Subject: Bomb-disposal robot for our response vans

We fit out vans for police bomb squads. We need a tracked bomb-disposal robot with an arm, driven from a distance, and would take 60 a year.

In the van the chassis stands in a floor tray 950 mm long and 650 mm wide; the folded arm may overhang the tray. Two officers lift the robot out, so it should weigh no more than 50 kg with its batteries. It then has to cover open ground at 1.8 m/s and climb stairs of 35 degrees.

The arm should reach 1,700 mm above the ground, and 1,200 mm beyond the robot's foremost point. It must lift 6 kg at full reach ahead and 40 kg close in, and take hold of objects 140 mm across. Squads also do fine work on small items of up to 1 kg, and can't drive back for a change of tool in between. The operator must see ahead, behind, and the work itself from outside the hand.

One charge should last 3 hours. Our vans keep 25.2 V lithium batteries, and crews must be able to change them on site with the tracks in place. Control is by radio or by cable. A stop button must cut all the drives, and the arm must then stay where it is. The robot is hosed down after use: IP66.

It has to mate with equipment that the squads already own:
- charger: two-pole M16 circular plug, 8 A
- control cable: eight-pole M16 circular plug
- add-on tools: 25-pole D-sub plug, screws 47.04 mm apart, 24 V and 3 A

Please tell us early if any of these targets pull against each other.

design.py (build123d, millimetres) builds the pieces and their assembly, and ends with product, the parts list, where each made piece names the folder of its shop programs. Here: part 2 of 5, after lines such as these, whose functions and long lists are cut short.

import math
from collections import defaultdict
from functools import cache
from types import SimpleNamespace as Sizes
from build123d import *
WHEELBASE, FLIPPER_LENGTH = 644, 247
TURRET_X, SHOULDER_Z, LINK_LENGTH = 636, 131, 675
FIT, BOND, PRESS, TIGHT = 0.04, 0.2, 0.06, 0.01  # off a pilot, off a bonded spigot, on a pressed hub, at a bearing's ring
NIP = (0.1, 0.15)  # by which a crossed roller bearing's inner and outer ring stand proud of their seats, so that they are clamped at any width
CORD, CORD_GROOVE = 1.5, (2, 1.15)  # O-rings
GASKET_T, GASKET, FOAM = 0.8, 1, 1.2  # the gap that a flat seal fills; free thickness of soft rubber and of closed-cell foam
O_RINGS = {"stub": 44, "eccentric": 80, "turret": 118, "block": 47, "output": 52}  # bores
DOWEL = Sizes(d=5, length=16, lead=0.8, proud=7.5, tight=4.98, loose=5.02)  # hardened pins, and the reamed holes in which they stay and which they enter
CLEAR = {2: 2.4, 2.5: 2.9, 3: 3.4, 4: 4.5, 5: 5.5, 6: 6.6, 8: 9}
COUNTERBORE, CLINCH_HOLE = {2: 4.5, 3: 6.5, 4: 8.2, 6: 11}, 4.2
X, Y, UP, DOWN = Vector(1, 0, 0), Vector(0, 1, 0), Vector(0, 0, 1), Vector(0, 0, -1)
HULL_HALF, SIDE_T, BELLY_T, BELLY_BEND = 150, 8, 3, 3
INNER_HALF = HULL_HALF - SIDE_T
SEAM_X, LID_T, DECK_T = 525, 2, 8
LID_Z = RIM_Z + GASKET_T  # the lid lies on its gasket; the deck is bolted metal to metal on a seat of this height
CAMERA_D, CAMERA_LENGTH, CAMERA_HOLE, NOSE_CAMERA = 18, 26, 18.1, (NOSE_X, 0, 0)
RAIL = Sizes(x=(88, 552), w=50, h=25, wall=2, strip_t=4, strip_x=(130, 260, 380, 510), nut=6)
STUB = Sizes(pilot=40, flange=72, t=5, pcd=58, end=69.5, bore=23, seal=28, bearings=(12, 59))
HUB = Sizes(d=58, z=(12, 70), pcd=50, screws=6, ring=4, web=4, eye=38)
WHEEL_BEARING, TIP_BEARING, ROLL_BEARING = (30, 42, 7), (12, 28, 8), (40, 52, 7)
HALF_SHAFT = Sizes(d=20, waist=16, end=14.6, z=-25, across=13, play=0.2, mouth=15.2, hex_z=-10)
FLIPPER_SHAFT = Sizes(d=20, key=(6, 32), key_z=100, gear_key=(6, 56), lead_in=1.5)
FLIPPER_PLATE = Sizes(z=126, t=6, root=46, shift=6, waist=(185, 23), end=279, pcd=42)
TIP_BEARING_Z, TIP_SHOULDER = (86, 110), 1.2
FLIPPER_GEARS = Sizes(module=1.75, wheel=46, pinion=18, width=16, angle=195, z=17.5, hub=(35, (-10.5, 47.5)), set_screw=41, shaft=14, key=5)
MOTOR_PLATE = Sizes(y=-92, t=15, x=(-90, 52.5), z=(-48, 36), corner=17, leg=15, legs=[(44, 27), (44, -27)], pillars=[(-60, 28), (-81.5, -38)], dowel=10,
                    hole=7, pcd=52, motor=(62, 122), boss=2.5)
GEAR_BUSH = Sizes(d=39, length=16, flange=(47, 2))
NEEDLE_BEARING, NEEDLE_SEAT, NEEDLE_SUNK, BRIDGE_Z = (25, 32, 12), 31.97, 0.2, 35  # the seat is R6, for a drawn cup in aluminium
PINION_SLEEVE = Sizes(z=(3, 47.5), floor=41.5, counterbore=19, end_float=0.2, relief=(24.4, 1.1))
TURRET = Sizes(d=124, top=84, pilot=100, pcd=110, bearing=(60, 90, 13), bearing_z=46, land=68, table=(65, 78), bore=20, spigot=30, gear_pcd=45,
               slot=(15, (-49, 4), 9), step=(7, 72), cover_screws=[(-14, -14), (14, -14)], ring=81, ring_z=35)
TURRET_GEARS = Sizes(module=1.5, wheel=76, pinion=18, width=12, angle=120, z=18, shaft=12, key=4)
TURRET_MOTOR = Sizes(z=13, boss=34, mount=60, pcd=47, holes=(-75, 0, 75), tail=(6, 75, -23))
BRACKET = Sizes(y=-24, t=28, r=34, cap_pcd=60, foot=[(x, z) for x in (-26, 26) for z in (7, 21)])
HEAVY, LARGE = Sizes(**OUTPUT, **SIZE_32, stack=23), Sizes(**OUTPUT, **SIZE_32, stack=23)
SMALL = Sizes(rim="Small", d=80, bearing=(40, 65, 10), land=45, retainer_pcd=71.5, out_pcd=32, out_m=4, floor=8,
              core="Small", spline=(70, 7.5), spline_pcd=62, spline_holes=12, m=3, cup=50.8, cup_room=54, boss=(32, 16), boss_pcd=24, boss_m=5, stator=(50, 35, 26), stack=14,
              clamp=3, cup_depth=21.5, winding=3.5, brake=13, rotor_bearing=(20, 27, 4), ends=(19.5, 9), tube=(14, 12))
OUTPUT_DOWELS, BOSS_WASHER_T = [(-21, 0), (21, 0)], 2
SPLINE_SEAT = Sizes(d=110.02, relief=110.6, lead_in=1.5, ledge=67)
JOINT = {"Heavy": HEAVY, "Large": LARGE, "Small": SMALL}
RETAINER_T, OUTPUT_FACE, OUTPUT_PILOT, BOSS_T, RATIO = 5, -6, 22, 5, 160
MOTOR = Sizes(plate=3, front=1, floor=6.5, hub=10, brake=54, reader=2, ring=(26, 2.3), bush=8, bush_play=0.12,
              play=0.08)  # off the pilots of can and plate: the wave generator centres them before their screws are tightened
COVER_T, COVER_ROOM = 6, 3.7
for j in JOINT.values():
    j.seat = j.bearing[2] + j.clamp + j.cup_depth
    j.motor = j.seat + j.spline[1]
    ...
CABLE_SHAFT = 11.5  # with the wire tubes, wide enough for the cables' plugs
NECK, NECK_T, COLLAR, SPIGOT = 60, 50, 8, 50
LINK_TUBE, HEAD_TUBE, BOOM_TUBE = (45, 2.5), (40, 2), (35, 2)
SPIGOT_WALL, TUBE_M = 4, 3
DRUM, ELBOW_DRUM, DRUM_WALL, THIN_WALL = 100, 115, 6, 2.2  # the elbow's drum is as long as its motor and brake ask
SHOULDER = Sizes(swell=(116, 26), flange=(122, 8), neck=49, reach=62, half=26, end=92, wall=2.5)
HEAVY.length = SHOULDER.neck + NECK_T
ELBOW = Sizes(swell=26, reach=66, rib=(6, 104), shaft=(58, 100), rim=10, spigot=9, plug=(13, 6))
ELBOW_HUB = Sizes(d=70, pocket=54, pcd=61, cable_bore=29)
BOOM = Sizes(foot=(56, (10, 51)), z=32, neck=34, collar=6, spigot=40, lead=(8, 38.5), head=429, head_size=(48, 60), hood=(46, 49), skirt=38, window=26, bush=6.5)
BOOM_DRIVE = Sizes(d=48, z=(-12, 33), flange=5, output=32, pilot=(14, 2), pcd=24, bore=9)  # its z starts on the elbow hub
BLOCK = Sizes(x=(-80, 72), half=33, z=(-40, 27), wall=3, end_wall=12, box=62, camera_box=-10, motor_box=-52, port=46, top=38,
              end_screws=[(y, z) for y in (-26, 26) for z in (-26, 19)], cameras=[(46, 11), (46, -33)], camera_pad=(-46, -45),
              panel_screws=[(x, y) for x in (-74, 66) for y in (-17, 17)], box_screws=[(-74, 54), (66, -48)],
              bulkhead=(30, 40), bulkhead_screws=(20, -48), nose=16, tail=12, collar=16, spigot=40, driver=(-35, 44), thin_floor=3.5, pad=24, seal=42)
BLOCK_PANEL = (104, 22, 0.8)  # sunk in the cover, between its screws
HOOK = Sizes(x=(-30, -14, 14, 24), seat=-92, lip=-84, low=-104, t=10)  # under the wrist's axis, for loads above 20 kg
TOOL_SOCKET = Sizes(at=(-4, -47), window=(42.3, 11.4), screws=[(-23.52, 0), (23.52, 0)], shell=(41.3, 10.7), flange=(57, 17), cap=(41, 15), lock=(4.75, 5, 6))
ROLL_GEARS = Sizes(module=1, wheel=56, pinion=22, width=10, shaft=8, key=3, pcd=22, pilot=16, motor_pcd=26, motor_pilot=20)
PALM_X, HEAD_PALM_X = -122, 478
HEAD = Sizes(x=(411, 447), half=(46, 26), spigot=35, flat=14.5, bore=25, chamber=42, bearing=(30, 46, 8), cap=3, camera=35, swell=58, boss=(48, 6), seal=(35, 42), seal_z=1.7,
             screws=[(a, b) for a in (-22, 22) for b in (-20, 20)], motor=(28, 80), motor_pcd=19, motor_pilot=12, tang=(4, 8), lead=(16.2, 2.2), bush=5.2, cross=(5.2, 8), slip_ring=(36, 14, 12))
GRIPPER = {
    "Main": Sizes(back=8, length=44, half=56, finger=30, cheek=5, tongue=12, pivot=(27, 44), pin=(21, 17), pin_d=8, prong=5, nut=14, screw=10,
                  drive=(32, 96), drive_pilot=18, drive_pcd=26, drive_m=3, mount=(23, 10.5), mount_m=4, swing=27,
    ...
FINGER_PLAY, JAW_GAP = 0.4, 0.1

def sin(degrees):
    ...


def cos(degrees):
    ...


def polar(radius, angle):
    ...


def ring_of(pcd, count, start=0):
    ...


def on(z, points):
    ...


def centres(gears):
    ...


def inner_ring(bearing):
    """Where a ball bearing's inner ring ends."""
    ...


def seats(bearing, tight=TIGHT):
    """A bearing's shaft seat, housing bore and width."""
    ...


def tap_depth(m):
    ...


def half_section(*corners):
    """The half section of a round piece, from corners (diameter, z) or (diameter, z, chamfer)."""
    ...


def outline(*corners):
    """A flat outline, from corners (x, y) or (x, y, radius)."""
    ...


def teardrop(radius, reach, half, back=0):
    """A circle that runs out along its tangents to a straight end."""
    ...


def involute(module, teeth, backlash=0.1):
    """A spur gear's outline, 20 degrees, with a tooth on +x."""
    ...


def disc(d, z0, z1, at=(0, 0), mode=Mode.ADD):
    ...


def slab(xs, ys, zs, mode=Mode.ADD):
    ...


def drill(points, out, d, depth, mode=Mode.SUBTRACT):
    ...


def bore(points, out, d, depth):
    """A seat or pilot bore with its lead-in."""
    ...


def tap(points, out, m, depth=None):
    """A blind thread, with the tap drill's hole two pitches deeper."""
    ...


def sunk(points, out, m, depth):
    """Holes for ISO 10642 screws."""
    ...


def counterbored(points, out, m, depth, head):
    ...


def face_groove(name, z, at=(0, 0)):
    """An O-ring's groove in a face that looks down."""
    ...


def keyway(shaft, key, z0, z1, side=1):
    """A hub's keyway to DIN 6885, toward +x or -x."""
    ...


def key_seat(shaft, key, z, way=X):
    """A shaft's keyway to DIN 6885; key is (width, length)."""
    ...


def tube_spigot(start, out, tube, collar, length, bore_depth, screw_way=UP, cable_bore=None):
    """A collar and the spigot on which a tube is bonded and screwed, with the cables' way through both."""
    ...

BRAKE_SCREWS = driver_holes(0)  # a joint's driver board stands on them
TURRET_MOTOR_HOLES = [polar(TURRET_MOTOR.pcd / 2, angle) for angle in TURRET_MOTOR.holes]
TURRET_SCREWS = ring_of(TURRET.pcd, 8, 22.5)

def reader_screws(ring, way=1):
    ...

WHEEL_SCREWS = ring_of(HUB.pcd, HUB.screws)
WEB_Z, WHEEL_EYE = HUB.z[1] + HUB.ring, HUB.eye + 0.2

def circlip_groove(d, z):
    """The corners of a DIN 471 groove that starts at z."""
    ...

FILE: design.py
@cache
def make_wheel_hub():
    (z0, z1), (_, seat, width) = HUB.z, seats(WHEEL_BEARING)
    with BuildPart() as hub:
        revolve(half_section((seat, z0, 0.5), (HUB.d + 1, z0, 0.5), (HUB.d + 1, z0 + 10), (seat + 2, z0 + 10), (seat + 2, z1 - 15), (HUB.d, z1 - 15),
                             (HUB.d, z1, 0.5), (seat, z1, 0.5), (seat, STUB.bearings[1]), (seat - 4, STUB.bearings[1]),
                             (seat - 4, z0 + width), (seat, z0 + width)), Axis.Z)
        tap(on(z1, WHEEL_SCREWS), UP, 4)
    return hub.part


@cache
def make_half_shaft():
    """Takes the torque from the track motor through the stub axle to the rear wheel; its head shows in the wheel's eye."""
    face, h = WEB_Z + HUB.web + 1, HALF_SHAFT
    with BuildPart() as shaft:
        revolve(half_section((0, h.z), (h.end, h.z, 1), (h.end, -5.3), (h.d, -5.3, 0.5), (h.d, 4), (h.waist, 4), (h.waist, HUB.z[1]), (HUB.d, HUB.z[1], 0.5), (HUB.d, WEB_Z, 0.5),
                             (HUB.eye, WEB_Z), (HUB.eye, face, 1), (18, face, 0.5), (18, WEB_Z), (0, WEB_Z)), Axis.Z)
        drill(on(WEB_Z, WHEEL_SCREWS), UP, CLEAR[4], HUB.ring)
        with BuildSketch(Plane.XY.offset(h.z)):  # the hexagon that the gear motor's hollow output drives
            Circle(h.end)
            RegularPolygon((h.across - h.play) / 2, 6, major_radius=False, mode=Mode.SUBTRACT)
        extrude(amount=h.hex_z - h.z, mode=Mode.SUBTRACT)
    return shaft.part


@cache
def make_wheel_spacer():
    spigot = WHEEL_BEARING[1] - FIT - TIGHT
    with BuildPart() as ring:
        revolve(half_section((HUB.eye, -2), (spigot, -2, 0.4), (spigot, 0), (HUB.d, 0), (HUB.d, HUB.ring), (HUB.eye, HUB.ring, 0.3)), Axis.Z)
        drill(on(HUB.ring, WHEEL_SCREWS), UP, CLEAR[4], HUB.ring)
    return ring.part


# ---------------------------------------------------------------- flippers
FLIPPER_END = HULL_HALF + FLIPPER_PLATE.z + FLIPPER_PLATE.t
FLIPPER_SCREWS = ring_of(FLIPPER_PLATE.pcd, 4, 45)
GEAR_KEY_Z, KEY_FLOOR = sum(FLIPPER_GEARS.hub[1]) / 2 - MOTOR_PLATE.y, FLIPPER_SHAFT.d / 2 - 3.5
FLIPPER_MOTOR_AT = polar(centres(FLIPPER_GEARS), FLIPPER_GEARS.angle)
BRIDGE_DOWELS = [(x + MOTOR_PLATE.dowel, y) for x, y in MOTOR_PLATE.pillars]
FLIPPER_RING, PLATE_FOOT = 47, INNER_HALF + MOTOR_PLATE.y


@cache
def make_flipper_shaft():
    """A thin sleeve over its key seats guards the seals while the stubs are pushed on."""
    d, lead_in = FLIPPER_SHAFT.d, FLIPPER_SHAFT.lead_in
    with BuildPart() as shaft:
        revolve(half_section((0, -FLIPPER_END), (d, -FLIPPER_END, lead_in), (d, FLIPPER_END, lead_in), (0, FLIPPER_END)), Axis.Z)
        for side in (-1, 1):
            key_seat(FLIPPER_SHAFT.d, FLIPPER_SHAFT.key, side * (HULL_HALF + FLIPPER_SHAFT.key_z))
            tap([(0, 0, side * FLIPPER_END)], UP * side, 8)
        for way in (X, -X):
            key_seat(d, FLIPPER_SHAFT.gear_key, GEAR_KEY_Z, way)
    return shaft.part


@cache
def make_flipper_hub():
    z0, z1, d = STUB.end + 2, FLIPPER_PLATE.z, FLIPPER_SHAFT.d
    with BuildPart() as hub:
        revolve(half_section((d, z0, 0.5), (34, z0, 0.5), (34, z1 - 8), (56, z1 - 8, 0.5), (56, z1, 0.5), (d, z1, 0.5)), Axis.Z)
        keyway(d, FLIPPER_SHAFT.key[0], z0, z1)
        drill(on(z1, FLIPPER_SCREWS), UP, 6, 8)
    return hub.part


@cache
def make_flipper_plate():
    p = FLIPPER_PLATE
    with BuildPart() as plate:
        extrude(teardrop(p.root, p.waist[0] - p.shift, p.waist[1], p.shift), p.t, dir=UP)
        extrude(outline((p.waist[0], -p.waist[1]), (p.end, -p.waist[1], 14), (p.end, p.waist[1], 14), p.waist), p.t)
        drill([(0, 0, p.t)], UP, FLIPPER_SHAFT.d, p.t)
        drill(on(p.t, FLIPPER_SCREWS), UP, CLEAR[6], p.t)
        with BuildSketch():  # the tip axle slides here to tighten the track
            with Locations((FLIPPER_LENGTH, 0)):
                SlotCenterToCenter(8, CLEAR[8])
        extrude(amount=p.t, mode=Mode.SUBTRACT)
    return plate.part


@cache
def make_tip_axle():
    """z runs inward from the flipper plate."""
    d, _, width = seats(TIP_BEARING)
    first, last = FLIPPER_PLATE.z - TIP_BEARING_Z[1] - width, FLIPPER_PLATE.z - TIP_BEARING_Z[0]
    with BuildPart() as axle:
        revolve(half_section((0, 0), (25, 0, 0.5), (25, 4, 0.5), (16, 4), (16, first), (d, first), *circlip_groove(d, last), (d, last + 3.5, 0.5), (0, last + 3.5)), Axis.Z)
        tap([(0, 0, 0)], DOWN, 8, 14)
    return axle.part


@cache
def make_flipper_gear():
    """Its long hub holds two keys, and runs in the motor plate's bush."""
    g, d, (hub, (start, end)) = FLIPPER_GEARS, FLIPPER_SHAFT.d, FLIPPER_GEARS.hub
    with BuildPart() as gear:
        extrude(Pos(0, 0, g.z) * involute(g.module, g.wheel), g.width, dir=UP)
        revolve(half_section((0, start), (hub, start, 0.5), (hub, end, 0.5), (0, end)), Axis.Z)
        bore([(0, 0, end)], UP, d, end - start)
        for side in (-1, 1):
            keyway(d, FLIPPER_SHAFT.gear_key[0], start, end, side)
        drill([(0, hub / 2, g.set_screw)], Y, 6, hub / 2)
    return gear.part


def make_pinion(gears):
    with BuildPart() as pinion:
        extrude(involute(gears.module, gears.pinion), gears.width + 2, dir=UP)
        bore([(0, 0, 0)], DOWN, gears.shaft, gears.width + 2)
        keyway(gears.shaft, gears.key, 0, gears.width + 2)
    return pinion.part


@cache
def make_flipper_pinion():
    """A sleeve with a hard, ground journal on each side of its teeth."""
    g, s, d, (relief, wide) = FLIPPER_GEARS, PINION_SLEEVE, NEEDLE_BEARING[0], PINION_SLEEVE.relief
    (start, end), first, last = s.z, MOTOR_PLATE.t + 1, BRIDGE_Z - 1
    with BuildPart() as pinion:
        extrude(Pos(0, 0, first) * involute(g.module, g.pinion), last - first, dir=UP)
        revolve(half_section((0, start), (d, start, 0.5), (d, first - wide), (relief, first - wide), (relief, last + wide), (d, last + wide), (d, end, 0.5), (0, end)), Axis.Z)
        bore([(0, 0, start)], DOWN, g.shaft, end - start)
        drill([(0, 0, end)], UP, s.counterbore, end - s.floor)
        keyway(g.shaft, g.key, start, end)
    return pinion.part


@cache
def make_flipper_motor_plate():
    """Stands on two legs and the bridge on the right hull side. Their screws are tightened when the stubs are on, so its bush lines up with theirs."""
    p, (x, y), (x0, x1), (low, high) = MOTOR_PLATE, FLIPPER_MOTOR_AT, MOTOR_PLATE.x, MOTOR_PLATE.z
    with BuildPart() as plate:
        extrude(outline((x0, low, 8), (x1 - p.corner, low), (x1, low + p.corner, 8), (x1, high, 8), (x0, high, 8)), p.t)
        drill(on(PLATE_FOOT, p.legs), UP, p.leg, PLATE_FOOT - p.t, Mode.ADD)
        with BuildSketch(Plane.XY.offset(p.t)), Locations(*[(a + p.dowel / 2, b) for a, b in p.pillars]):
            SlotCenterToCenter(p.dowel, p.leg)
        extrude(amount=BRIDGE_Z - p.t)
        bore([(0, 0, p.t)], UP, GEAR_BUSH.d, p.t)
        bore([(x, y, p.t)], UP, NEEDLE_SEAT, p.t)  # for the needle bearing and, behind it, the motor's pilot
        sunk([(x + a, y + b, p.t) for a, b in ring_of(p.pcd, 4)], UP, 5, p.t)
        tap(on(0, reader_screws(FLIPPER_RING)), DOWN, 3)
        tap(on(PLATE_FOOT, p.legs) + on(BRIDGE_Z, p.pillars), UP, 6)
        drill(on(BRIDGE_Z, BRIDGE_DOWELS), UP, DOWEL.tight, BRIDGE_Z)
    return plate.part


@cache
def make_pinion_bridge():
    """Carries the pinion's outer bearing. It is dowelled to the motor plate's pillars, and clamped between them and the hull side."""
    with BuildPart() as bridge:
        extrude(Pos(0, 0, BRIDGE_Z) * outline((-89, -46, 8), (-50, -46, 12), (-31, -24, 12), (-31, -2, 12), (-41, 36, 8), (-68, 36, 8), (-89, -20, 12)), PLATE_FOOT - BRIDGE_Z, dir=UP)
        bore([(*FLIPPER_MOTOR_AT, BRIDGE_Z)], DOWN, NEEDLE_SEAT, PLATE_FOOT - BRIDGE_Z)
        for holes, d in ((MOTOR_PLATE.pillars, CLEAR[6]), (BRIDGE_DOWELS, DOWEL.loose)):
            drill(on(BRIDGE_Z, holes), DOWN, d, PLATE_FOOT - BRIDGE_Z)
    return bridge.part


# ---------------------------------------------------------------- turret
TURRET_TOP = TURRET.bearing_z + TURRET.bearing[2]
TURRET_GEAR_SCREWS = ring_of(TURRET.gear_pcd, 6)
TURRET_GEAR_WEB = TURRET_GEARS.z + 7
BRACKET_SCREWS = [(x, BRACKET.y - z) for x, z in BRACKET.foot]
BRACKET_FOOT = TURRET.table[1] - SHOULDER_Z
CAP_SCREWS = ring_of(BRACKET.cap_pcd, 4, 45)


@cache
def make_turret_seat():
    deck, low, seat = LID_Z + DECK_T, TURRET.bearing_z - 4, seats(TURRET.bearing)[1]
    with BuildPart() as ring:
        revolve(half_section((seat - 10, low), (TURRET.pilot - FIT, low, 0.5), (TURRET.pilot - FIT, deck), (TURRET.d, deck, 0.5), (TURRET.d, TURRET_TOP, 0.5),
                             (seat, TURRET_TOP, 0.5), (seat, TURRET.bearing_z), (seat - 10, TURRET.bearing_z)), Axis.Z)
        drill(on(TURRET_TOP, TURRET_SCREWS), UP, CLEAR[5], TURRET_TOP - deck)
        face_groove("turret", deck)
    return ring.part


def make_retainer(d, seal, bearing, pcd, m):
    """Clamps a crossed roller bearing's outer ring with its spigot, and holds its seal; z runs outward."""
    spigot, nip = bearing[1] - 0.5, NIP[1]
    with BuildPart() as ring:
        revolve(half_section((seal, 0), (spigot, 0), (spigot, nip), (d, nip, 0.3), (d, RETAINER_T, 0.3), (seal, RETAINER_T, 0.5)), Axis.Z)
        sunk(on(RETAINER_T, ring_of(pcd, 8, 22.5)), UP, m, RETAINER_T)
    return ring.part


@cache
def make_turret_retainer():
    return make_retainer(TURRET.d, TURRET.land + 10, TURRET.bearing, TURRET.pcd, 5)


@cache
def make_turntable():
    t, (low, top), (width, (start, end), deep), seat = TURRET, TURRET.table, TURRET.slot, seats(TURRET.bearing)[0]
    face = t.bearing_z + NIP[0]
    with BuildPart() as table:
        revolve(half_section((0, t.bearing_z - 4), (t.spigot - FIT, t.bearing_z - 4, 0.5), (t.spigot - FIT, face), (seat, face, 0.5),
                             (seat, TURRET_TOP), (t.land, TURRET_TOP, 0.5), (t.land, low), (0, low)), Axis.Z)
        extrude(Pos(0, 0, low) * Rot(0, 0, -90) * teardrop(t.top / 2, BRACKET.t - BRACKET.y, BRACKET.r), top - low, dir=UP)
        slab((-t.top, t.top), (t.step[0], t.top), (t.step[1], top), Mode.SUBTRACT)  # room for the shoulder's drum
        bore([(0, 0, t.bearing_z - 4)], DOWN, t.bore, top - deep + 1 - (t.bearing_z - 4))
        with BuildSketch(Plane.XY.offset(top)):  # the cables' way to the bracket
            with Locations((0, (start + end) / 2)):
                RectangleRounded(width, end - start, 6)
        extrude(amount=-deep, mode=Mode.SUBTRACT)
        tap(on(face, TURRET_GEAR_SCREWS), DOWN, 5)
        counterbored(on(low, BRACKET_SCREWS), DOWN, 6, top - low, 6.5)
        tap(on(top, t.cover_screws), UP, 3)
    return table.part


@cache
def make_slot_cover():
    with BuildPart() as cover:
        extrude(outline((-18, BRACKET.y + 0.2), (18, BRACKET.y + 0.2), (18, TURRET.step[0], 6), (-18, TURRET.step[0], 6)), 2)
        drill(on(2, TURRET.cover_screws), UP, CLEAR[3], 2)
    return cover.part


@cache
def make_turret_gear():
    g = TURRET_GEARS
    with BuildPart() as gear:
        extrude(Pos(0, 0, g.z) * involute(g.module, g.wheel), g.width, dir=UP)
        revolve(half_section((0, g.z + g.width), (TURRET.land, g.z + g.width), (TURRET.land, TURRET.bearing_z, 0.5), (0, TURRET.bearing_z)), Axis.Z)
        bore([(0, 0, g.z)], DOWN, 96, TURRET_GEAR_WEB - g.z)
        bore([(0, 0, TURRET.bearing_z)], UP, TURRET.spigot, TURRET.bearing_z - g.z)
        drill(on(TURRET.bearing_z, TURRET_GEAR_SCREWS), UP, CLEAR[5], TURRET.bearing_z - g.z)
    return gear.part


@cache
def make_turret_pinion():
    return make_pinion(TURRET_GEARS)


@cache
def make_turret_motor_mount():
    high = LID_Z - TURRET_MOTOR.z
    with BuildPart() as mount:
        revolve(half_section((TURRET_MOTOR.boss, 0, 0.5), (TURRET_MOTOR.mount, 0, 0.5), (TURRET_MOTOR.mount, high, 0.5), (TURRET_MOTOR.boss, high, 0.5)), Axis.Z)
        slab((-TURRET_MOTOR.mount, -8), (-TURRET_MOTOR.mount, TURRET_MOTOR.mount), (0, high), Mode.SUBTRACT)  # open toward the turret gear
        drill(on(high, TURRET_MOTOR_HOLES), UP, CLEAR[5], high)
    return mount.part


def output_screws(j):
    return ring_of(j.out_pcd, 8, 22.5 if j.core == "Heavy" else 0)


def output_dowels(j, z, d, depth):
    """The dowels' holes in a face that looks up; the wrist has none."""
    if j.core == "Heavy":
        drill(on(z, OUTPUT_DOWELS), UP, d, depth)


def output_seat(j, top):
    """The pilot bore, screw holes and dowel holes by which a link sits on a joint's output; z starts on that face."""
    bore([(0, 0, top - j.floor)], DOWN, OUTPUT_PILOT, j.floor)
    drill(on(top, output_screws(j)), UP, CLEAR[j.out_m], j.floor)
    output_dowels(j, top, DOWEL.loose, j.floor)


def upright(radius, half, foot):
    """A round head on a straight leg."""
    with BuildSketch() as shape:
        Circle(radius)
        with Locations((0, foot / 2)):
            Rectangle(2 * half, -foot)
        if half < radius:
            fillet(shape.vertices().filter_by_position(Axis.Y, foot + 1, -1), 3)
    return shape.sketch


@cache
def make_shoulder_bracket():
    b = BRACKET
    with BuildPart() as bracket:
        extrude(upright(b.r, b.r, BRACKET_FOOT), b.t)
        disc(ELBOW_HUB.pocket, LARGE.floor, b.t, mode=Mode.SUBTRACT)
        slab((-TURRET.slot[0] / 2, TURRET.slot[0] / 2), (BRACKET_FOOT, 0), (LARGE.floor, b.t), Mode.SUBTRACT)  # the cables' way down
        output_seat(LARGE, LARGE.floor)
        face_groove("output", 0)
        tap(on(b.t, CAP_SCREWS), UP, 3)
        tap([(x, BRACKET_FOOT, z) for x, z in b.foot], -Y, 6)
    return bracket.part


@cache
def make_bracket_cap():
    with BuildPart() as cap:
        extrude(upright(BRACKET.r, 10, BRACKET_FOOT), 3)
        drill(on(3, CAP_SCREWS), UP, CLEAR[3], 3)
    return cap.part


# ---------------------------------------------------------------- shoulder, elbow and wrist
def spline_screws(j):
    return ring_of(j.spline_pcd, j.spline_holes, 180 / j.spline_holes)


def boss_screws(j):
    return ring_of(j.boss_pcd, 8, 22.5)


def cover_screws(drum):
    count = 8 if drum == ELBOW_DRUM else 6
    return ring_of(drum - DRUM_WALL, count, 180 / count)


SPIGOT_END = NECK + COLLAR + SPIGOT


def cable_shaft(drum):
    """Where the cables pass the wrist's circular spline, inside the neck."""
    return drum / 2 - 8


def drum_room(drum):
    """The inside of an overhanging drum: a thin wall that swells round each of the cover's screws."""
    with BuildSketch() as room:
        Circle(drum / 2 - THIN_WALL)
        with Locations(*ring_of(drum - 2 * DRUM_WALL + 9, 6, 30)):
            Circle(4.5, mode=Mode.SUBTRACT)
        fillet([v for v in room.vertices() if abs(v.Y) > 1], 10.4)
    return room.sketch


def joint_seats(j):
    """What every housing has: the output bearing's seat, and the threads for retainer and circular spline."""
    bore([(0, 0, 0)], DOWN, *seats(j.bearing)[1:])
    tap(on(0, ring_of(j.retainer_pcd, 8, 22.5)), DOWN, 3)
    tap(on(j.seat, spline_screws(j)), UP, j.m, tap_depth(j.m) + (j.m < 5))


def spline_seat(j, top):
    """The corners of a size 32 reducer's seat, from the housing's open end down to its floor."""
    s, end = SPLINE_SEAT, j.motor + 2 * MOTOR.plate
    return [(s.relief, top), (s.relief, end + s.lead_in), (s.d, end), (s.d, j.seat)]


def reducer_room(j, top):
    """The inside of the shoulder's and the elbow's housing."""
    low = j.seat - j.cup_depth
    revolve(half_section((0, top), *spline_seat(j, top), (j.cup_room, j.seat), (j.cup_room, low), (SPLINE_SEAT.ledge, low), (SPLINE_SEAT.ledge, 0), (0, 0)), Axis.Z, mode=Mode.SUBTRACT)
    joint_seats(j)


@cache
def make_shoulder_housing():
    j, s = HEAVY, SHOULDER
    with BuildPart() as housing:
        disc(j.d, 0, j.length)
        disc(*s.swell, j.length)
        for d, high in ((s.swell[0], NECK_T), s.flange):
            extrude(Pos(0, 0, j.length - high) * teardrop(d / 2, s.reach, s.half), high, dir=UP)
        tube_spigot((s.reach, 0, s.neck + NECK_T / 2), X, LINK_TUBE, NECK + COLLAR - s.reach, SPIGOT, s.reach - j.cup_room / 2)
        reducer_room(j, j.length)
        tap(on(j.length, cover_screws(s.flange[0])), UP, 3)
    return housing.part


ELBOW_TOP = LARGE.length - ELBOW.rim
RIM_SCREWS = [(out * ELBOW_DRUM / 2 + UP * (ELBOW_TOP - ELBOW.spigot / 2), out) for out in (X, Y, -X, -Y)]


@cache
def make_elbow_housing():
    j, e, half, (shaft, end) = LARGE, ELBOW, LINK_TUBE[0] / 2 + 1.5, ELBOW.shaft
    with BuildPart() as housing:
        extrude(teardrop(j.d / 2, e.reach, half), e.swell, dir=UP)
        extrude(Pos(0, 0, e.swell) * teardrop(ELBOW_DRUM / 2, e.reach, half), NECK_T - e.swell, dir=UP)
        extrude(Pos(0, 0, NECK_T) * teardrop(ELBOW_DRUM / 2, e.reach, e.rib[0]), e.rib[1] - NECK_T, dir=UP)
        disc(ELBOW_DRUM, e.rib[1], ELBOW_TOP)
        tube_spigot((e.reach, 0, NECK_T / 2), X, LINK_TUBE, NECK + COLLAR - e.reach, SPIGOT, e.reach - shaft + 5, cable_bore=ELBOW_HUB.cable_bore)
        drill([(shaft, 0, 0)], DOWN, CABLE_SHAFT, end)  # a plug shuts its mouth
        reducer_room(j, ELBOW_TOP)
        for at, out in RIM_SCREWS:
            sunk([at], out, 3, DRUM_WALL)
    return housing.part


@cache
def make_elbow_rim():
    """Goes on after the motor, on sealant."""
    spigot, eye, low = SPLINE_SEAT.relief - 0.1, ELBOW_DRUM - 2 * DRUM_WALL, ELBOW_TOP - ELBOW.spigot
    with BuildPart() as rim:
        revolve(half_section((eye, low, 0.5), (spigot, low, 0.5), (spigot, ELBOW_TOP), (ELBOW_DRUM, ELBOW_TOP), (ELBOW_DRUM, LARGE.length), (eye, LARGE.length, 0.3)), Axis.Z)
        tap(on(LARGE.length, cover_screws(ELBOW_DRUM)), UP, 3)
        for at, out in RIM_SCREWS:
            drill([at], out, 3, DRUM_WALL + 1)
    return rim.part


@cache
def make_wrist_housing():
    j, axis, shaft = SMALL, NECK_T / 2, cable_shaft(DRUM)
    with BuildPart() as housing:
        extrude(teardrop(j.d / 2, NECK, LINK_TUBE[0] / 2 + 1.5), NECK_T, dir=UP)
        disc(DRUM, NECK_T, j.length)
        extrude(Pos(0, 0, NECK_T + 3) * drum_room(DRUM), j.length, dir=UP, mode=Mode.SUBTRACT)
        drill([(shaft, 0, j.length)], UP, CABLE_SHAFT, j.length - axis)
        tube_spigot((NECK, 0, axis), X, LINK_TUBE, COLLAR, SPIGOT, NECK - shaft + 5)
        disc(j.cup_room, 0, j.seat, mode=Mode.SUBTRACT)
        disc(j.spline[0], j.seat, j.length, mode=Mode.SUBTRACT)
        joint_seats(j)
        tap(on(j.length, cover_screws(DRUM)), UP, 3)
    return housing.part


@cache
def make_joint_retainer(size):
    j = JOINT[size]
    return make_retainer(j.d, j.land + 10, j.bearing, j.retainer_pcd, 3)


@cache
def make_output_spindle(size):
    j = JOINT[size]
    d, _, width = seats(j.bearing)
    tube, start, face, end = j.tube[0] + 0.1, OUTPUT_FACE - 3, width - NIP[0], width + j.clamp + 3
    with BuildPart() as spindle:
        revolve(half_section((tube, start, 0.5), (OUTPUT_PILOT - FIT, start, 0.5), (OUTPUT_PILOT - FIT, OUTPUT_FACE), (j.land, OUTPUT_FACE, 0.5), (j.land, 0, 0.5), (d, 0),
                             (d, face, 0.5), (j.boss[1] - FIT, face), (j.boss[1] - FIT, end, 0.3), (tube, end)), Axis.Z)
        if j.core == "Heavy":  # each thread takes a screw from either end
            drill(on(face, boss_screws(j)), UP, j.boss_m, face - OUTPUT_FACE)
        else:
            tap(on(OUTPUT_FACE, output_screws(j)), DOWN, j.out_m)
            tap(on(face, boss_screws(j)), UP, j.boss_m)
        output_dowels(j, face, DOWEL.tight, face - OUTPUT_FACE)
    return spindle.part


@cache
def make_clamp_ring(size):
    """Lies between the spindle and the flexspline, and clamps the bearing's inner ring."""
    j = JOINT[size]
    with BuildPart() as ring:
        revolve(half_section((j.boss[1] + 0.3, 0), (j.land, 0), (j.land, j.clamp), (j.boss[1] + 0.3, j.clamp)), Axis.Z)
        drill(on(j.clamp, boss_screws(j)), UP, CLEAR[j.boss_m], j.clamp)
        output_dowels(j, j.clamp, DOWEL.loose, j.clamp)
    return ring.part

@cache
def make_boss_washer():
    """Lies under the screws' heads on a size 32 flexspline."""
    with BuildPart() as ring:
        disc(HEAVY.boss[0], 0, BOSS_WASHER_T)
        disc(HEAVY.boss[1], 0, BOSS_WASHER_T, mode=Mode.SUBTRACT)
        drill(on(BOSS_WASHER_T, boss_screws(HEAVY)), UP, CLEAR[HEAVY.boss_m], BOSS_WASHER_T)
    return ring.part


@cache
def make_wire_tube(size):
    """Turns with the output and lines the rotor's bore for the cables. A bush in the rotor centres its far end, where the encoder's ring is pushed on."""
    j = JOINT[size]
    with BuildPart() as tube:
        for d, mode in zip(j.tube, (Mode.ADD, Mode.SUBTRACT)):
            disc(d, OUTPUT_FACE - 3, j.motor + j.back + j.brake + MOTOR.ring[1] + 0.2, mode=mode)
    return tube.part


@cache
def make_bearing_plate(size):
    j, first = JOINT[size], MOTOR.front
    _, seat, width = seats(j.rotor_bearing)
    with BuildPart() as plate:
        revolve(half_section((seat - 2.5, 0), (j.spline[0] - MOTOR.play, 0, 0.3), (j.spline[0] - MOTOR.play, MOTOR.plate, 0.3), (seat + 6, MOTOR.plate), (seat + 6, first + width, 0.3),
                             (seat, first + width, 0.4), (seat, first), (seat - 2.5, first)), Axis.Z)
        drill(on(MOTOR.plate, spline_screws(j)), UP, CLEAR[j.m], MOTOR.plate)
    return plate.part


@cache
def make_motor_can(size):
    j = JOINT[size]
    (_, seat, width), stator, flange = seats(j.rotor_bearing), j.stator[0], j.spline[0] - MOTOR.play
    with BuildPart() as can:
        revolve(half_section((stator, MOTOR.plate, 0.5), (flange, MOTOR.plate, 0.3), (flange, 2 * MOTOR.plate, 0.3), (stator + 5, 2 * MOTOR.plate), (stator + 5, j.back, 0.5),
                             (seat - 2.5, j.back), (seat - 2.5, j.rear + width), (seat, j.rear + width), (seat, j.rear, 0.4), (stator - 3, j.rear), (stator - 3, j.iron[1]),
                             (stator, j.iron[1])), Axis.Z)
        drill(on(2 * MOTOR.plate, spline_screws(j)), UP, CLEAR[j.m], MOTOR.plate)
        drill(on(j.back, BRAKE_SCREWS), UP, 3, MOTOR.floor)
        drill([(-stator / 2 - 2.5, 0, j.iron[1] + 1.5)], -X, 6, 5)  # the stator's sleeved leads
    return can.part


@cache
def make_rotor_shaft(size):
    """The wave generator is pressed on. The brake's hub slides on and is bonded, so that it does not close the bush under it."""
    j = JOINT[size]
    (d, _, width), (start, end), front, tail = seats(j.rotor_bearing), j.iron, MOTOR.front, j.back + MOTOR.hub
    land, hub, shoulder, rotor, eye = j.ends[0] + PRESS, j.ends[0] - FIT, inner_ring(j.rotor_bearing) - 0.4, j.stator[2] - FIT, j.tube[0] + 1
    with BuildPart() as shaft:
        revolve(half_section((eye, -j.spline[1]), (land, -j.spline[1], 0.4), (land, -0.3), (d, 0.2), (d, front + width), (shoulder, front + width), (shoulder, start),
                             (rotor, start, 0.4), (rotor, end), (rotor + 3, end), (rotor + 3, end + 2), (shoulder, end + 2), (shoulder, j.rear), (d, j.rear), (d, j.back + 0.5),
                             (hub, j.back + 1), (hub, tail, 0.4), (eye + 1, tail, 0.3), (eye + 1, tail - MOTOR.bush), (eye, tail - MOTOR.bush)), Axis.Z)
        for span in ((-j.spline[1], -0.3), (j.back + 1, tail)):  # flats drive the wave generator and the brake's hub
            slab((j.ends[1], land), (-land, land), span, Mode.SUBTRACT)
    return shaft.part


@cache
def make_joint_cover(drum):
    lip = drum - 2 * DRUM_WALL - 0.1
    with BuildPart() as cover:
        revolve(half_section((0, COVER_ROOM), (lip - 3, COVER_ROOM), (lip - 3, -2), (lip, -2, 0.5), (lip, 0), (drum, 0), (drum, COVER_T, 0.5), (0, COVER_T)), Axis.Z)
        drill(on(COVER_T, cover_screws(drum)), UP, CLEAR[3], COVER_T)
    return cover.part


@cache
def make_shoulder_cover():
    """A tapered cup over brake, encoder and board."""
    drum, end, wall, room = SHOULDER.flange[0], SHOULDER.end, SHOULDER.wall, HEAVY.ceiling - HEAVY.length - GASKET_T
    lip, foot = SPLINE_SEAT.relief - 0.1, drum - 2 * DRUM_WALL - 1
    with BuildPart() as cover:
        revolve(half_section((0, room), (end - 2 * wall + 1, room), (foot - 2 * wall, COVER_T), (foot - 2 * wall, -2), (lip, -2, 0.5), (lip, 0), (drum, 0), (drum, COVER_T, 0.5),
                             (foot, COVER_T), (end, room + wall, 1), (0, room + wall)), Axis.Z)
        drill(on(COVER_T, cover_screws(drum)), UP, CLEAR[3], COVER_T)
    return cover.part


@cache
def make_cover_gasket(drum):
    eye = SPLINE_SEAT.relief if drum == SHOULDER.flange[0] else drum - 2 * DRUM_WALL
    with BuildPart() as gasket:
        revolve(half_section((eye, 0), (drum, 0), (drum, GASKET), (eye, GASKET)), Axis.Z)
        drill(on(GASKET, cover_screws(drum)), UP, CLEAR[3], GASKET)
    return gasket.part


def make_tube(tube, length, screws):
    """A drawn tube along x, with holes for the screws that enter its spigots from both sides."""
    with BuildPart() as part:
        drill([(length, 0, 0)], X, tube[0], length, Mode.ADD)
        drill([(length, 0, 0)], X, tube[0] - 2 * tube[1], length)
        for out in (UP, DOWN):
            sunk([(x, 0, out.Z * tube[0] / 2) for x in (screws[0] / 2, length - screws[1] / 2)], out, TUBE_M, tube[0] / 2)
    return part.part


TAIL_END = BLOCK.x[1] + BLOCK.tail + BLOCK.collar
# tube, length, and the spigots in its ends
TUBES = {"Link tube": (LINK_TUBE, LINK_LENGTH - 2 * (NECK + COLLAR), (SPIGOT, SPIGOT)),
         "Head tube": (HEAD_TUBE, HEAD.x[0] - TAIL_END, (BLOCK.spigot, HEAD.spigot)),
         "Boom tube": (BOOM_TUBE, BOOM.head - BOOM.neck - BOOM.collar, (BOOM.spigot, BOOM.spigot))}


@cache
def make_link_tube():
    return make_tube(*TUBES["Link tube"])


@cache
def make_head_tube():
    return make_tube(*TUBES["Head tube"])


@cache
def make_boom_tube():
    return make_tube(*TUBES["Boom tube"])


BOOM_DRIVE_SCREWS = ring_of(ELBOW_HUB.pcd, 4, 45)


@cache
def make_elbow_hub():
    with BuildPart() as hub:
        extrude(teardrop(ELBOW_HUB.d / 2, NECK, LINK_TUBE[0] / 2 + 1.5), NECK_T, dir=UP)
        tube_spigot((NECK, 0, NECK_T / 2), X, LINK_TUBE, COLLAR, SPIGOT, NECK - ELBOW_HUB.pocket / 2 + 5, cable_bore=ELBOW_HUB.cable_bore)
        bore([(0, 0, NECK_T)], UP, ELBOW_HUB.pocket, NECK_T - LARGE.floor)
        output_seat(LARGE, LARGE.floor)
        face_groove("output", 0)
        tap(on(NECK_T, BOOM_DRIVE_SCREWS), UP, 4)
    return hub.part


# ---------------------------------------------------------------- camera boom
BOOM_SCREWS = ring_of(BOOM_DRIVE.pcd, 4, 45)
ZOOM_SCREWS = [(-6, 0), (6, 0)]


@cache
def make_boom_foot():
    """A cup that reaches over the boom's drive and sits on its output."""
    (d, (low, top)), (lead, level), face = BOOM.foot, BOOM.lead, BOOM_DRIVE.z[1]
    with BuildPart() as foot:
        extrude(Pos(0, 0, low) * teardrop(d / 2, BOOM.neck, BOOM_TUBE[0] / 2 + 1.5), top - low, dir=UP)
        tube_spigot((BOOM.neck, 0, BOOM.z), X, BOOM_TUBE, BOOM.collar, BOOM.spigot, BOOM.neck - d / 2)
        bore([(0, 0, low)], DOWN, BOOM_DRIVE.d + 2, face - low)
        bore([(0, 0, face)], DOWN, BOOM_DRIVE.pilot[0], level + lead / 2 + 2 - face)
        drill([(d / 2, 0, level)], X, lead, d / 2)  # the camera's lead
        counterbored(on(top, BOOM_SCREWS), UP, 3, top - face, top - face - 6)
    return foot.part


@cache
def make_boom_head():
    """z runs outward along the boom from the tube's end."""
    side, length = BOOM.head_size
    with BuildPart() as head:
        with BuildSketch():
            RectangleRounded(side, side, 6)
        extrude(amount=length)
        tube_spigot((0, 0, 0), DOWN, BOOM_TUBE, 0, BOOM.spigot, 0, Y)
        bore([(0, 0, length)], UP, BOOM.skirt, length - 4)
        drill([(0, 0, 4)], UP, BOOM.bush, 4)
        drill(on(4, ZOOM_SCREWS), UP, CLEAR[3], 4)
        drill([(side / 2, 0, length - 6)], X, 4, side)  # set screws on the hood's skirt
    return head.part


@cache
def make_boom_hood():
    (d, length), skirt, window = BOOM.hood, BOOM.skirt - 0.06, BOOM.window + 0.1
    with BuildPart() as hood:
        revolve(half_section((33, -12), (skirt, -12, 0.5), (skirt, 0), (d, 0, 1), (d, length), (window, length), (window, length - 3), (22, length - 3), (22, length - 12), (33, length - 12)), Axis.Z)
        fillet(hood.edges().filter_by(GeomType.CIRCLE).group_by(Axis.Z)[-1].sort_by(SortBy.RADIUS)[-1], 9)
    return hood.part


# ---------------------------------------------------------------- wrist block
BLOCK_FLOOR, BLOCK_WELL = BLOCK.z[0] + SMALL.floor, BLOCK.z[0] + BLOCK.thin_floor
BULKHEAD_SCREWS = [(sum(BLOCK.bulkhead) / 2, y) for y in BLOCK.bulkhead_screws]
ROLL_MOTOR_SCREWS = ring_of(ROLL_GEARS.motor_pcd, 4, 45)
ROLL_GEAR_SCREWS = ring_of(ROLL_GEARS.pcd, 6)
NOSE_BEARING = BLOCK.nose - 5 - ROLL_BEARING[2]


def block_line():
    b, (x0, x1) = BLOCK, BLOCK.x
    return outline((x0, -b.half), (b.motor_box, -b.half, 9.5), (b.motor_box, -b.box, 12), (x1, -b.box, 10), (x1, b.half), (b.camera_box, b.half, 9.5), (b.camera_box, b.box, 12), (x0, b.box, 4))


def block_room():
    b, r = BLOCK, 9.3
    x0, x1, half, box = b.x[0] + b.end_wall, b.x[1] - b.end_wall, b.half - b.wall, b.box - b.wall
    return outline((x0, -half, r), (b.motor_box + b.wall, -half, 9), (b.motor_box + b.wall, -box, r), (x1, -box, r), (x1, half, r),
                   (b.camera_box - b.wall, half, 12), (b.camera_box - b.wall, box, r), (x0, box, r))


def block_well():
    """Where the floor is thin: beside the pad that carries the wrist's screws and the bulkhead."""
    b, r = BLOCK, 9.3
    x0, half, box = b.x[0] + b.end_wall, b.half - b.wall, b.box - b.wall
    return outline((x0, -half, r), (b.motor_box + b.wall, -half, 9), (b.motor_box + b.wall, -box, r), (b.pad, -box, r), (b.pad, -b.pad, r), (-b.pad, -b.pad, 12), (-b.pad, box, r), (x0, box, r))


def camera_pad():
    """Carries the camera that looks past the palm, from the side, at the jaws."""
    (x0, _), end = BLOCK.x, BLOCK.camera_pad[0]
    return outline((x0, BLOCK.half), (end, BLOCK.half, 4), (end, BLOCK.box), (x0, BLOCK.box, 4))


def lifting_hook():
    """Carries heavy loads by a handle or sling; it continues the block's floor, which leads straight to the wrist's screws."""
    (back, shank, lip, tip), wall = HOOK.x, -BLOCK.box
    return outline((back - 8, wall + 2), (back - 8, wall), (back, wall, 6), (back, HOOK.low, 10), (tip, HOOK.low, 8), (tip, HOOK.lip, 4), (lip, HOOK.lip, 3),
                   (lip, HOOK.seat, 4), (shank, HOOK.seat, 8), (shank, wall, 8), (shank + 14, wall), (shank + 14, wall + 2))


@cache
def make_wrist_block():
    b = BLOCK
    with BuildPart() as block:
        extrude(Pos(0, 0, b.z[0]) * block_line(), b.z[1] - b.z[0], dir=UP)
        extrude(Pos(0, 0, b.camera_pad[1]) * camera_pad(), b.z[0] - b.camera_pad[1], dir=UP)
        extrude(Pos(0, 0, b.z[0]) * lifting_hook(), HOOK.t, dir=UP)
        extrude(Pos(0, 0, BLOCK_FLOOR) * block_room(), b.z[1] - BLOCK_FLOOR, dir=UP, mode=Mode.SUBTRACT)
        extrude(Pos(0, 0, BLOCK_WELL) * block_well(), SMALL.floor, dir=UP, mode=Mode.SUBTRACT)
        output_seat(SMALL, BLOCK_FLOOR)
        for x, out in zip(b.x, (-X, X)):
            bore([(x, 0, 0)], out, b.port, b.end_wall + 2)
            tap([(x, y, z) for y, z in b.end_screws], out, 4, 9.1)
        drill([(b.x[0], y, z) for y, z in b.cameras], -X, CAMERA_HOLE, CAMERA_LENGTH + 4)
        tap(on(b.z[1], b.panel_screws + b.box_screws), UP, 3, 6.5)
        sunk(on(b.z[0], BULKHEAD_SCREWS), DOWN, 4, SMALL.floor)
    return block.part


@cache
def make_block_gasket():
    with BuildPart() as gasket:
        extrude(block_line(), GASKET, dir=UP)
        extrude(block_room(), GASKET, dir=UP, mode=Mode.SUBTRACT)
        drill(on(GASKET, BLOCK.panel_screws + BLOCK.box_screws), UP, CLEAR[3], GASKET)
    return gasket.part


BLOCK_COVER_T = BLOCK.top - BLOCK.z[1] - GASKET_T


@cache
def make_block_cover():
    b = BLOCK
    with BuildPart() as cover:
        extrude(block_line(), 3, dir=UP)
        slab(b.x, (1.5 - b.half, b.half - 1.5), (0, BLOCK_COVER_T))
        with BuildSketch():
            with Locations((sum(b.x) / 2, 0)):
                RectangleRounded(b.x[1] - b.x[0] - 2 * b.end_wall, 2 * b.half - 9, 9.3)
        extrude(amount=BLOCK_COVER_T - 2.5, mode=Mode.SUBTRACT)
        with BuildSketch(Plane.XY.offset(BLOCK_COVER_T)), Locations((sum(b.x) / 2, 0)):
            RectangleRounded(*BLOCK_PANEL[:2], 4)
        extrude(amount=-BLOCK_PANEL[2], mode=Mode.SUBTRACT)
        counterbored(on(BLOCK_COVER_T, b.panel_screws), UP, 3, BLOCK_COVER_T, 4)
        drill(on(3, b.box_screws), UP, CLEAR[3], 3)
        with BuildSketch(), Locations(TOOL_SOCKET.at):
            RectangleRounded(*TOOL_SOCKET.window, 3.2)
        extrude(amount=3, mode=Mode.SUBTRACT)
        drill([(TOOL_SOCKET.at[0] + x, TOOL_SOCKET.at[1] + y, 3) for x, y in TOOL_SOCKET.screws], UP, 3, 3)
    return cover.part


def end_plate(thick):
    """What the block's two end plates share; x is the block's y, y its z, and z runs outward."""
    extrude(outline(*[(a * BLOCK.half, b * BLOCK.top, 4) for a, b in ((-1, -1), (1, -1), (1, 1), (-1, 1))]), thick)
    revolve(half_section((0, -3), (BLOCK.port - FIT, -3, 0.5), (BLOCK.port - FIT, 0), (0, 0)), Axis.Z)
    counterbored(on(thick, BLOCK.end_screws), UP, 4, thick, thick - 8)
    face_groove("block", 0)


@cache
def make_nose_plate():
    with BuildPart() as plate:
        end_plate(BLOCK.nose)
        bore([(0, 0, BLOCK.nose)], UP, seats(ROLL_BEARING)[1], BLOCK.nose - NOSE_BEARING)
        disc(ROLL_BEARING[1] - 4, NOSE_BEARING - 1, BLOCK.nose, mode=Mode.SUBTRACT)
        disc(ROLL_BEARING[0] + 1.5, -3, BLOCK.nose, mode=Mode.SUBTRACT)
    return plate.part


@cache
def make_tail_plate():
    with BuildPart() as plate:
        end_plate(BLOCK.tail)
        tube_spigot((0, 0, BLOCK.tail), UP, HEAD_TUBE, BLOCK.collar, BLOCK.spigot, BLOCK.tail + 3, Y)
    return plate.part


@cache
def make_roll_bulkhead():
    """Carries the roll spindle's rear bearing and the roll motor; x is the block's y, y its z."""
    t, motor = BLOCK.bulkhead[1] - BLOCK.bulkhead[0], -centres(ROLL_GEARS)
    x0, x1, top = BLOCK.wall - BLOCK.box + 0.5, BLOCK.half - BLOCK.wall - 0.5, BLOCK.z[1] - 0.5
    with BuildPart() as plate:
        extrude(outline((x0, BLOCK_FLOOR, 1), (x1, BLOCK_FLOOR, 1), (x1, 8), (x1 - 18.5, top), (x0, top, 1)), t)  # cut back for the cables to link 3
        bore([(0, 0, t)], UP, *seats(WHEEL_BEARING)[1:])
        disc(WHEEL_BEARING[1] - 4, 0, t, mode=Mode.SUBTRACT)
        bore([(motor, 0, t)], UP, ROLL_GEARS.motor_pilot, t)
        sunk([(motor + x, y, t) for x, y in ROLL_MOTOR_SCREWS], UP, 3, t)
        tap([(y, BLOCK_FLOOR, t / 2) for y in BLOCK.bulkhead_screws], -Y, 4)
    return plate.part


def palm_screws(g):
    return [(a * g.mount[0], b * g.mount[1]) for a in (-1, 1) for b in (-1, 1)]


@cache
def make_roll_spindle():
    """z runs back from the palm; the grip drive lies inside."""
    g, front, back = GRIPPER["Main"], BLOCK.x[0] - PALM_X - NOSE_BEARING, BLOCK.bulkhead[1] - PALM_X
    d, drive, land, shoulder = seats(ROLL_BEARING)[0], g.drive[0] + 0.3, BLOCK.seal, inner_ring(WHEEL_BEARING) - 0.3
    step, waist, pilot, rear = g.drive[1] + 8, 21, ROLL_GEARS.pilot - FIT, seats(WHEEL_BEARING)[0]
    with BuildPart() as spindle:
        revolve(half_section((drive, 0, 0.5), (60, 0, 1), (60, 22, 3), (land, 22), (land, front - ROLL_BEARING[2], 0.5), (d, front - ROLL_BEARING[2]), (d, front + 1, 0.3), (d - 1, front + 1),
                             (d - 1, step + 4, 1), (waist, step + 4), (waist, back - WHEEL_BEARING[2] - 4), (shoulder, back - WHEEL_BEARING[2] - 4),
                             (shoulder, back - WHEEL_BEARING[2]), (rear, back - WHEEL_BEARING[2]), (rear, back, 0.5),
                             (pilot, back), (pilot, back + 4, 0.4), (12.6, back + 4), (12.6, step), (drive, step)), Axis.Z)
        tap(on(0, palm_screws(g)), DOWN, g.mount_m)
        tap(on(back, ROLL_GEAR_SCREWS), UP, 3)
    return spindle.part


@cache
def make_roll_gear():
    g = ROLL_GEARS
    with BuildPart() as gear:
        extrude(Pos(0, 0, 1) * involute(g.module, g.wheel), g.width, dir=UP)
        disc(inner_ring(WHEEL_BEARING) - 0.3, 0, 1)
        bore([(0, 0, 0)], DOWN, g.pilot, g.width + 1)
        drill(on(g.width + 1, ROLL_GEAR_SCREWS), UP, CLEAR[3], g.width + 1)
    return gear.part


@cache
def make_roll_pinion():
    return make_pinion(ROLL_GEARS)


# ---------------------------------------------------------------- head of link 3
HEAD_LENGTH = HEAD.x[1] - HEAD.x[0]
HEAD_CAMERAS = [(s * HEAD.camera, 0) for s in (-1, 1)]
HEAD_LEADS = [(a * HEAD.lead[0], b * HEAD.lead[1]) for a, b in ((-1, -1), (1, -1), (-1, 1))]  # both cameras' and the slip ring's
HEAD_MOTOR_SCREWS = ring_of(HEAD.motor_pcd, 4, 45)
HEAD_TAIL = HEAD_PALM_X - HEAD.x[0] + HEAD.spigot - 14  # the spindle's length


def head_line():
    """A flat block that swells round the spindle."""
    with BuildSketch() as line:
        RectangleRounded(2 * HEAD.half[0], 2 * HEAD.half[1], 7)
        Circle(HEAD.swell / 2)
        fillet([v for v in line.vertices() if abs(v.X) < HEAD.swell / 2 and abs(abs(v.Y) - HEAD.half[1]) < 0.01], 8)
    return line.sketch


@cache
def make_head_block():
    """z runs outward along link 3 from the tube's end."""
    h, top = HEAD, HEAD_LENGTH
    with BuildPart() as block:
        disc(HEAD_TUBE[0] - 2 * HEAD_TUBE[1] - BOND, -h.spigot, 0)
        for side in (-1, 1):  # flats for the cables, inside the tube
            slab((side * h.flat, side * HEAD_TUBE[0]), (-h.half[1], h.half[1]), (-h.spigot, 0), Mode.SUBTRACT)
        extrude(head_line(), top)
        bore([(0, 0, top)], UP, *seats(h.bearing)[1:])
        disc(h.chamber, 4, top, mode=Mode.SUBTRACT)
        disc(h.bore, 6 - h.spigot, top, mode=Mode.SUBTRACT)
        bore([(0, 0, -h.spigot)], DOWN, h.motor_pilot, 6)
        drill(on(-h.spigot, HEAD_MOTOR_SCREWS), DOWN, CLEAR[2.5], 6)
        drill(on(4, HEAD_LEADS), UP, 3.2, 4)
        drill(on(top, HEAD_CAMERAS), UP, CAMERA_HOLE, top - 5)
        drill([(h.half[0], 0, h.cross[1])], X, h.cross[0], 2 * h.half[0])  # for the cameras' leads; plugs shut its ends
        drill([(0, HEAD_TUBE[0] / 2, -h.spigot / 2)], Y, TUBE_M, HEAD_TUBE[0])
        tap(on(top, h.screws), UP, 3)
    return block.part


@cache
def make_head_cap():
    """Holds the bearing's outer ring, and in its boss the spindle's lip seal."""
    boss, high = HEAD.boss
    with BuildPart() as cap:
        extrude(head_line(), HEAD.cap)
        disc(boss, 0, high)
        disc(HEAD.bearing[1] - 6, 0, high, mode=Mode.SUBTRACT)
        bore([(0, 0, high)], UP, HEAD.seal[1], high - HEAD.seal_z)
        drill(on(HEAD.cap, HEAD_CAMERAS), UP, CAMERA_HOLE + 0.2, HEAD.cap)
        drill(on(HEAD.cap, HEAD.screws), UP, CLEAR[3], HEAD.cap)
    return cap.part


@cache
def make_head_spindle():
    """z runs back from the small palm; the grip drive lies inside, and the roll motor's tang enters the tail."""
    g, (d, _, width), front = GRIPPER["Small"], seats(HEAD.bearing), HEAD_PALM_X - HEAD.x[1]
    drive, step = g.drive[0] + 0.3, g.drive[1] + 5
    with BuildPart() as spindle:
        revolve(half_section((drive, 0, 0.5), (42, 0, 1), (42, front - 8, 2), (HEAD.seal[0], front - 8), (HEAD.seal[0], front, 0.8), (d, front), *circlip_groove(d, front + width), (d, step + 3, 0.5),
                             (14, step + 3), (14, HEAD_TAIL, 0.5), (0, HEAD_TAIL), (0, step), (drive, step)), Axis.Z)
        slab((-7, 7), (-HEAD.tang[0] / 2 - 0.05, HEAD.tang[0] / 2 + 0.05), (HEAD_TAIL - HEAD.tang[1], HEAD_TAIL), Mode.SUBTRACT)
        drill([(0, d / 2, step - 3)], Y, HEAD.bush, 6)  # the drive's lead
        tap(on(0, palm_screws(g)), DOWN, g.mount_m)
    return spindle.part


# ---------------------------------------------------------------- grippers
def drive_screws(g):
    return ring_of(g.drive_pcd, 4, 45)


def jaw_screws(g):
    return [((g.heel[1] + g.jaw[1]) / 2 + 2, s * g.finger / 4) for s in (-1, 1)]


def jaw_line(g):
    (start, _, end), half = g.jaw, g.jaw_w / 2
    return outline((start, -half, 1), (end, -half, 5), (end, half, 5), (start, half, 1))


def nut_travel(g):
    """How far the crosshead moves while the fingers swing open."""
    back, across = g.pivot[0] - g.pin[0], g.pivot[1] - g.pin[1]
    return round(back * (1 - cos(g.swing)) + (across - back * sin(g.swing)) * sin(g.swing) / cos(g.swing), 1)


def screw_end(kind):
    """The main grip's screw ends where its stop washer meets the crosshead; the small one's runs on past the fingers' own stop."""
    g = GRIPPER[kind]
    return g.pin[0] + g.nut / 2 + nut_travel(g) if kind == "Main" else g.length - 1


@cache
def make_palm(kind):
    g = GRIPPER[kind]
    gap, half = (g.finger + FINGER_PLAY) / 2, g.finger / 2 + g.cheek
    corners = [(0, -g.half + 12), (g.back + 4, -g.half), (g.length - 4, -g.half, 9), (g.length, -g.half / 3, 9)]
    with BuildPart() as palm:
        extrude(outline(*corners, *[(c[0], -c[1], *c[2:]) for c in corners[::-1]]), half, both=True)
        slab((g.back, g.length), (-g.half, g.half), (-gap, gap), Mode.SUBTRACT)
        bore([(0, 0, 0)], -X, g.drive_pilot, g.back)
        counterbored([(g.back, y, z) for y, z in drive_screws(g)], X, g.drive_m, g.back, g.drive_m + 0.5)
        counterbored([(g.back, y, z) for y, z in palm_screws(g)], X, g.mount_m, g.back, g.mount_m)
        drill([(g.pivot[0], s * g.pivot[1], half) for s in (-1, 1)], UP, g.pin_d, 2 * half)
    return palm.part


@cache
def make_finger(kind):
    """A bowed finger whose forked lever reaches in to the crosshead's pin."""
    g = GRIPPER[kind]
    reach = g.pin_d / 2 + g.prong
    back, inner, outer, tip = g.pin[0] - reach, g.pivot[1] - g.root, g.pivot[1] + g.root, g.pin[1] - g.pin_d / 2
    with BuildPart() as finger:
        bow = outline((back, inner, g.root - 0.5), (g.hollow[0], inner, g.hollow[1]), (g.heel[0], g.jaw_y[0], 6), (g.jaw[1] - 0.2, g.jaw_y[0]), (g.jaw[1] - 0.2, g.jaw_y[1]),
                      (g.heel[1], g.jaw_y[1], 12), g.bow, (back, outer, g.root - 0.5))
        extrude(bow, g.finger / 2, both=True)
        lever = outline((back, tip, 1.9), (g.pin[0] + reach, tip, 1.9), (g.pin[0] + reach, inner, 6.2), (g.pin[0] + reach + 7, inner), (g.pin[0] + reach + 7, inner + 2), (back, g.pivot[1]))
        extrude(lever, g.tongue / 2, both=True)
        with BuildSketch():
            with Locations((g.pin[0], g.pin[1] + 1 - 5)):
                SlotCenterToCenter(10, g.pin_d + 0.1, rotation=90)
        extrude(amount=g.tongue / 2, both=True, mode=Mode.SUBTRACT)
        drill([(*g.pivot, g.finger / 2)], UP, g.pin_d + 0.1, g.finger)
        drill([(x, g.jaw_y[1], z) for x, z in jaw_screws(g)], Y, CLEAR[g.jaw_m], g.jaw_y[1] - g.jaw_y[0])
        if g.eyes:
            drill(on(g.finger / 2, g.eyes), UP, 8.5, g.finger)
        start, end, width, rows = g.slots
        with BuildSketch(Plane.XZ), Locations(*[((start + end) / 2, z) for z in rows]):
            SlotOverall(end - start, width)
        extrude(amount=-g.bow[1], mode=Mode.SUBTRACT)
    return finger.part


@cache
def make_jaw(kind):
    """The main jaws carry rubber pads, the small ones are grooved."""
    g = GRIPPER[kind]
    (_, step, end), (seat, back), face = g.jaw, g.jaw_y, JAW_GAP + g.pad
    with BuildPart() as jaw:
        extrude(Plane.XZ.offset(-face) * jaw_line(g), back - face, dir=Y)
        slab((0, step), (seat, back), (-g.jaw_w, g.jaw_w), Mode.SUBTRACT)
        if not g.pad:
            for x in range(step + 4, end - 3, 7):
                slab((x - 1.7, x + 1.7), (0, 1.3), (-g.jaw_w, g.jaw_w), Mode.SUBTRACT)
        drill([(x, seat, z) for x, z in jaw_screws(g)], Y, g.jaw_m, seat)
    return jaw.part


@cache
def make_jaw_pad():
    with BuildPart() as pad:
        extrude(jaw_line(GRIPPER["Main"]), GRIPPER["Main"].pad, dir=UP)
    return pad.part


@cache
def make_crosshead(kind):
    """The grip screw's nut: it slides between the palm's cheeks, and its pins drive both fingers."""
    g = GRIPPER[kind]
    half, fork = g.pin[1] + g.nut / 2 - 0.5, (g.tongue + FINGER_PLAY) / 2
    with BuildPart() as nut:
        Box(g.nut, 2 * half, g.finger + FINGER_PLAY - 0.1)
        with BuildSketch(Plane.YZ):
            with Locations(*[(s * (g.screw / 2 + 1.8 + half), 0) for s in (-1, 1)]):
                RectangleRounded(2 * half, 2 * fork, 2.1)
        extrude(amount=g.nut, both=True, mode=Mode.SUBTRACT)
        drill([(g.nut / 2, 0, 0)], X, g.screw, g.nut)
        drill([(0, s * g.pin[1], g.finger) for s in (-1, 1)], UP, g.pin_d, 2 * g.finger)
    return nut.part


# ---------------------------------------------------------------- standard parts
def hex_socket(across, top, depth):
    with BuildSketch(Plane.XY.offset(top)) as socket:
        RegularPolygon(across / 2, 6, major_radius=False)
    extrude(socket.sketch, -depth, mode=Mode.SUBTRACT)


@cache
def make_screw(kind, m, length):
    """The origin is the middle of the face that bears on the work, or of a sunk or set screw's flat top."""
    cap = {2: 3.8, 2.5: 4.5, 3: 5.5, 4: 7, 5: 8.5, 6: 10, 8: 13}.get(m)
    head = {"Cap": lambda: [(m, 0), (cap, 0), (cap, m, 0.1 * m), (0, m)],
            "Button": lambda: [(m, 0), (1.9 * m, 0), (1.9 * m, 0.08 * m), (1.55 * m, 0.35 * m), (0.8 * m, 0.55 * m), (0, 0.55 * m)],
            "Sunk": lambda: [(m, -0.62 * m), (2.24 * m, 0), (0, 0)],
            "Set": lambda: [(m, 0), (0, 0)],
            "Tapping": lambda: [(m, 0), (5.5, 0), (5.5, 2.2, 0.8), (0, 2.2)]}[kind]()
    with BuildPart() as screw:
        revolve(half_section((0, -length), (m, -length, 0.12 * m), *head), Axis.Z)
        hex_socket({"Cap": 0.8, "Set": 0.5}.get(kind, 0.62) * m, head[-1][1], 0.45 * m)
    return screw.part


@cache
def make_ring(inside, outside, width):
    """A washer, spacer, seal, pin or window."""
    with BuildPart() as ring:
        revolve(half_section((inside, 0), (outside, 0), (outside, width), (inside, width)), Axis.Z)
    return ring.part


@cache
def make_o_ring(name):
    with BuildPart() as ring:
        Torus((O_RINGS[name] + CORD) / 2, CORD / 2)
    return ring.part


@cache
def make_clinch_nut():
    with BuildPart() as nut:
        revolve(half_section((3, -0.9), (CLINCH_HOLE, -0.9), (CLINCH_HOLE, 0), (6.3, 0), (6.3, 1.5), (3, 1.5)), Axis.Z)
    return nut.part


@cache
def make_rivet_nut():
    """M4, with a small sunk head; its neck folds behind the wall when it is set."""
    with BuildPart() as nut:
        revolve(half_section((4.7, 0), (RAIL.nut + 1, 0), (RAIL.nut, -0.5), (RAIL.nut, -10, 0.4), (4, -10), (4, -5.5), (4.7, -5.5)), Axis.Z)
    return nut.part


@cache
def make_nut(m, across, high):
    with BuildPart() as nut:
        with BuildSketch():
            RegularPolygon(across / 2, 6, major_radius=False)
            Circle(m / 2, mode=Mode.SUBTRACT)
        extrude(amount=high)
    return nut.part


@cache
def make_bearing(sizes, ring, crossed=False):
    d, outside, width = sizes
    split = (d + outside) / 2 if crossed else inner_ring(sizes)
    with BuildPart() as bearing:
        if ring == "inner":
            revolve(half_section((d, 0, 0.3), (split, 0), (split, width), (d, width, 0.3)), Axis.Z)
        else:
            revolve(half_section((split + 0.1, 0), (outside, 0, 0.3), (outside, width, 0.3), (split + 0.1, width)), Axis.Z)
    return bearing.part


@cache
def make_seal(d, outside):
    """A lip seal 4 wide."""
    with BuildPart() as seal:
        revolve(half_section((outside, 0), (outside, 4), (d + 1.5, 4), (d, 1.6), (d, 1), (d + 1.6, 1), (d + 2.6, 3), (outside - 2, 3), (outside - 2, 0)), Axis.Z)
    return seal.part


@cache
def make_gear_bush():
    """z = 0 is the back of its flange."""
    b, eye, (flange, t) = GEAR_BUSH, FLIPPER_GEARS.hub[0] + 0.1, GEAR_BUSH.flange
    with BuildPart() as bush:
        revolve(half_section((eye, t - b.length), (b.d, t - b.length, 0.4), (b.d, 0), (flange, 0), (flange, t), (eye, t, 0.5)), Axis.Z)
    return bush.part


@cache
def make_needle_bearing(part):
    d, outside, width = NEEDLE_BEARING
    race = outside - 2
    with BuildPart() as bearing:
        if part == "cup":
            revolve(half_section((d + 2, 0), (outside, 0, 0.5), (outside, width, 0.5), (d + 2, width), (d + 2, width - 1), (race, width - 1), (race, 1), (d + 2, 1)), Axis.Z)
        else:
            revolve(half_section((d + 0.02, 1.2), (race - 0.04, 1.2), (race - 0.04, width - 1.2), (d + 0.02, width - 1.2)), Axis.Z)
    return bearing.part


@cache
def make_dowel():
    with BuildPart() as pin:
        with Locations((0, 0, DOWEL.lead)):
            Cylinder(DOWEL.d / 2, DOWEL.length - DOWEL.lead, align=(Align.CENTER, Align.CENTER, Align.MIN))
        fillet(pin.edges().sort_by(Axis.Z)[-1], 0.08 * DOWEL.d)  # the end that is struck
        Cone(DOWEL.d / 2 - DOWEL.lead * math.tan(math.radians(15)), DOWEL.d / 2, DOWEL.lead, align=(Align.CENTER, Align.CENTER, Align.MIN))
    return pin.part
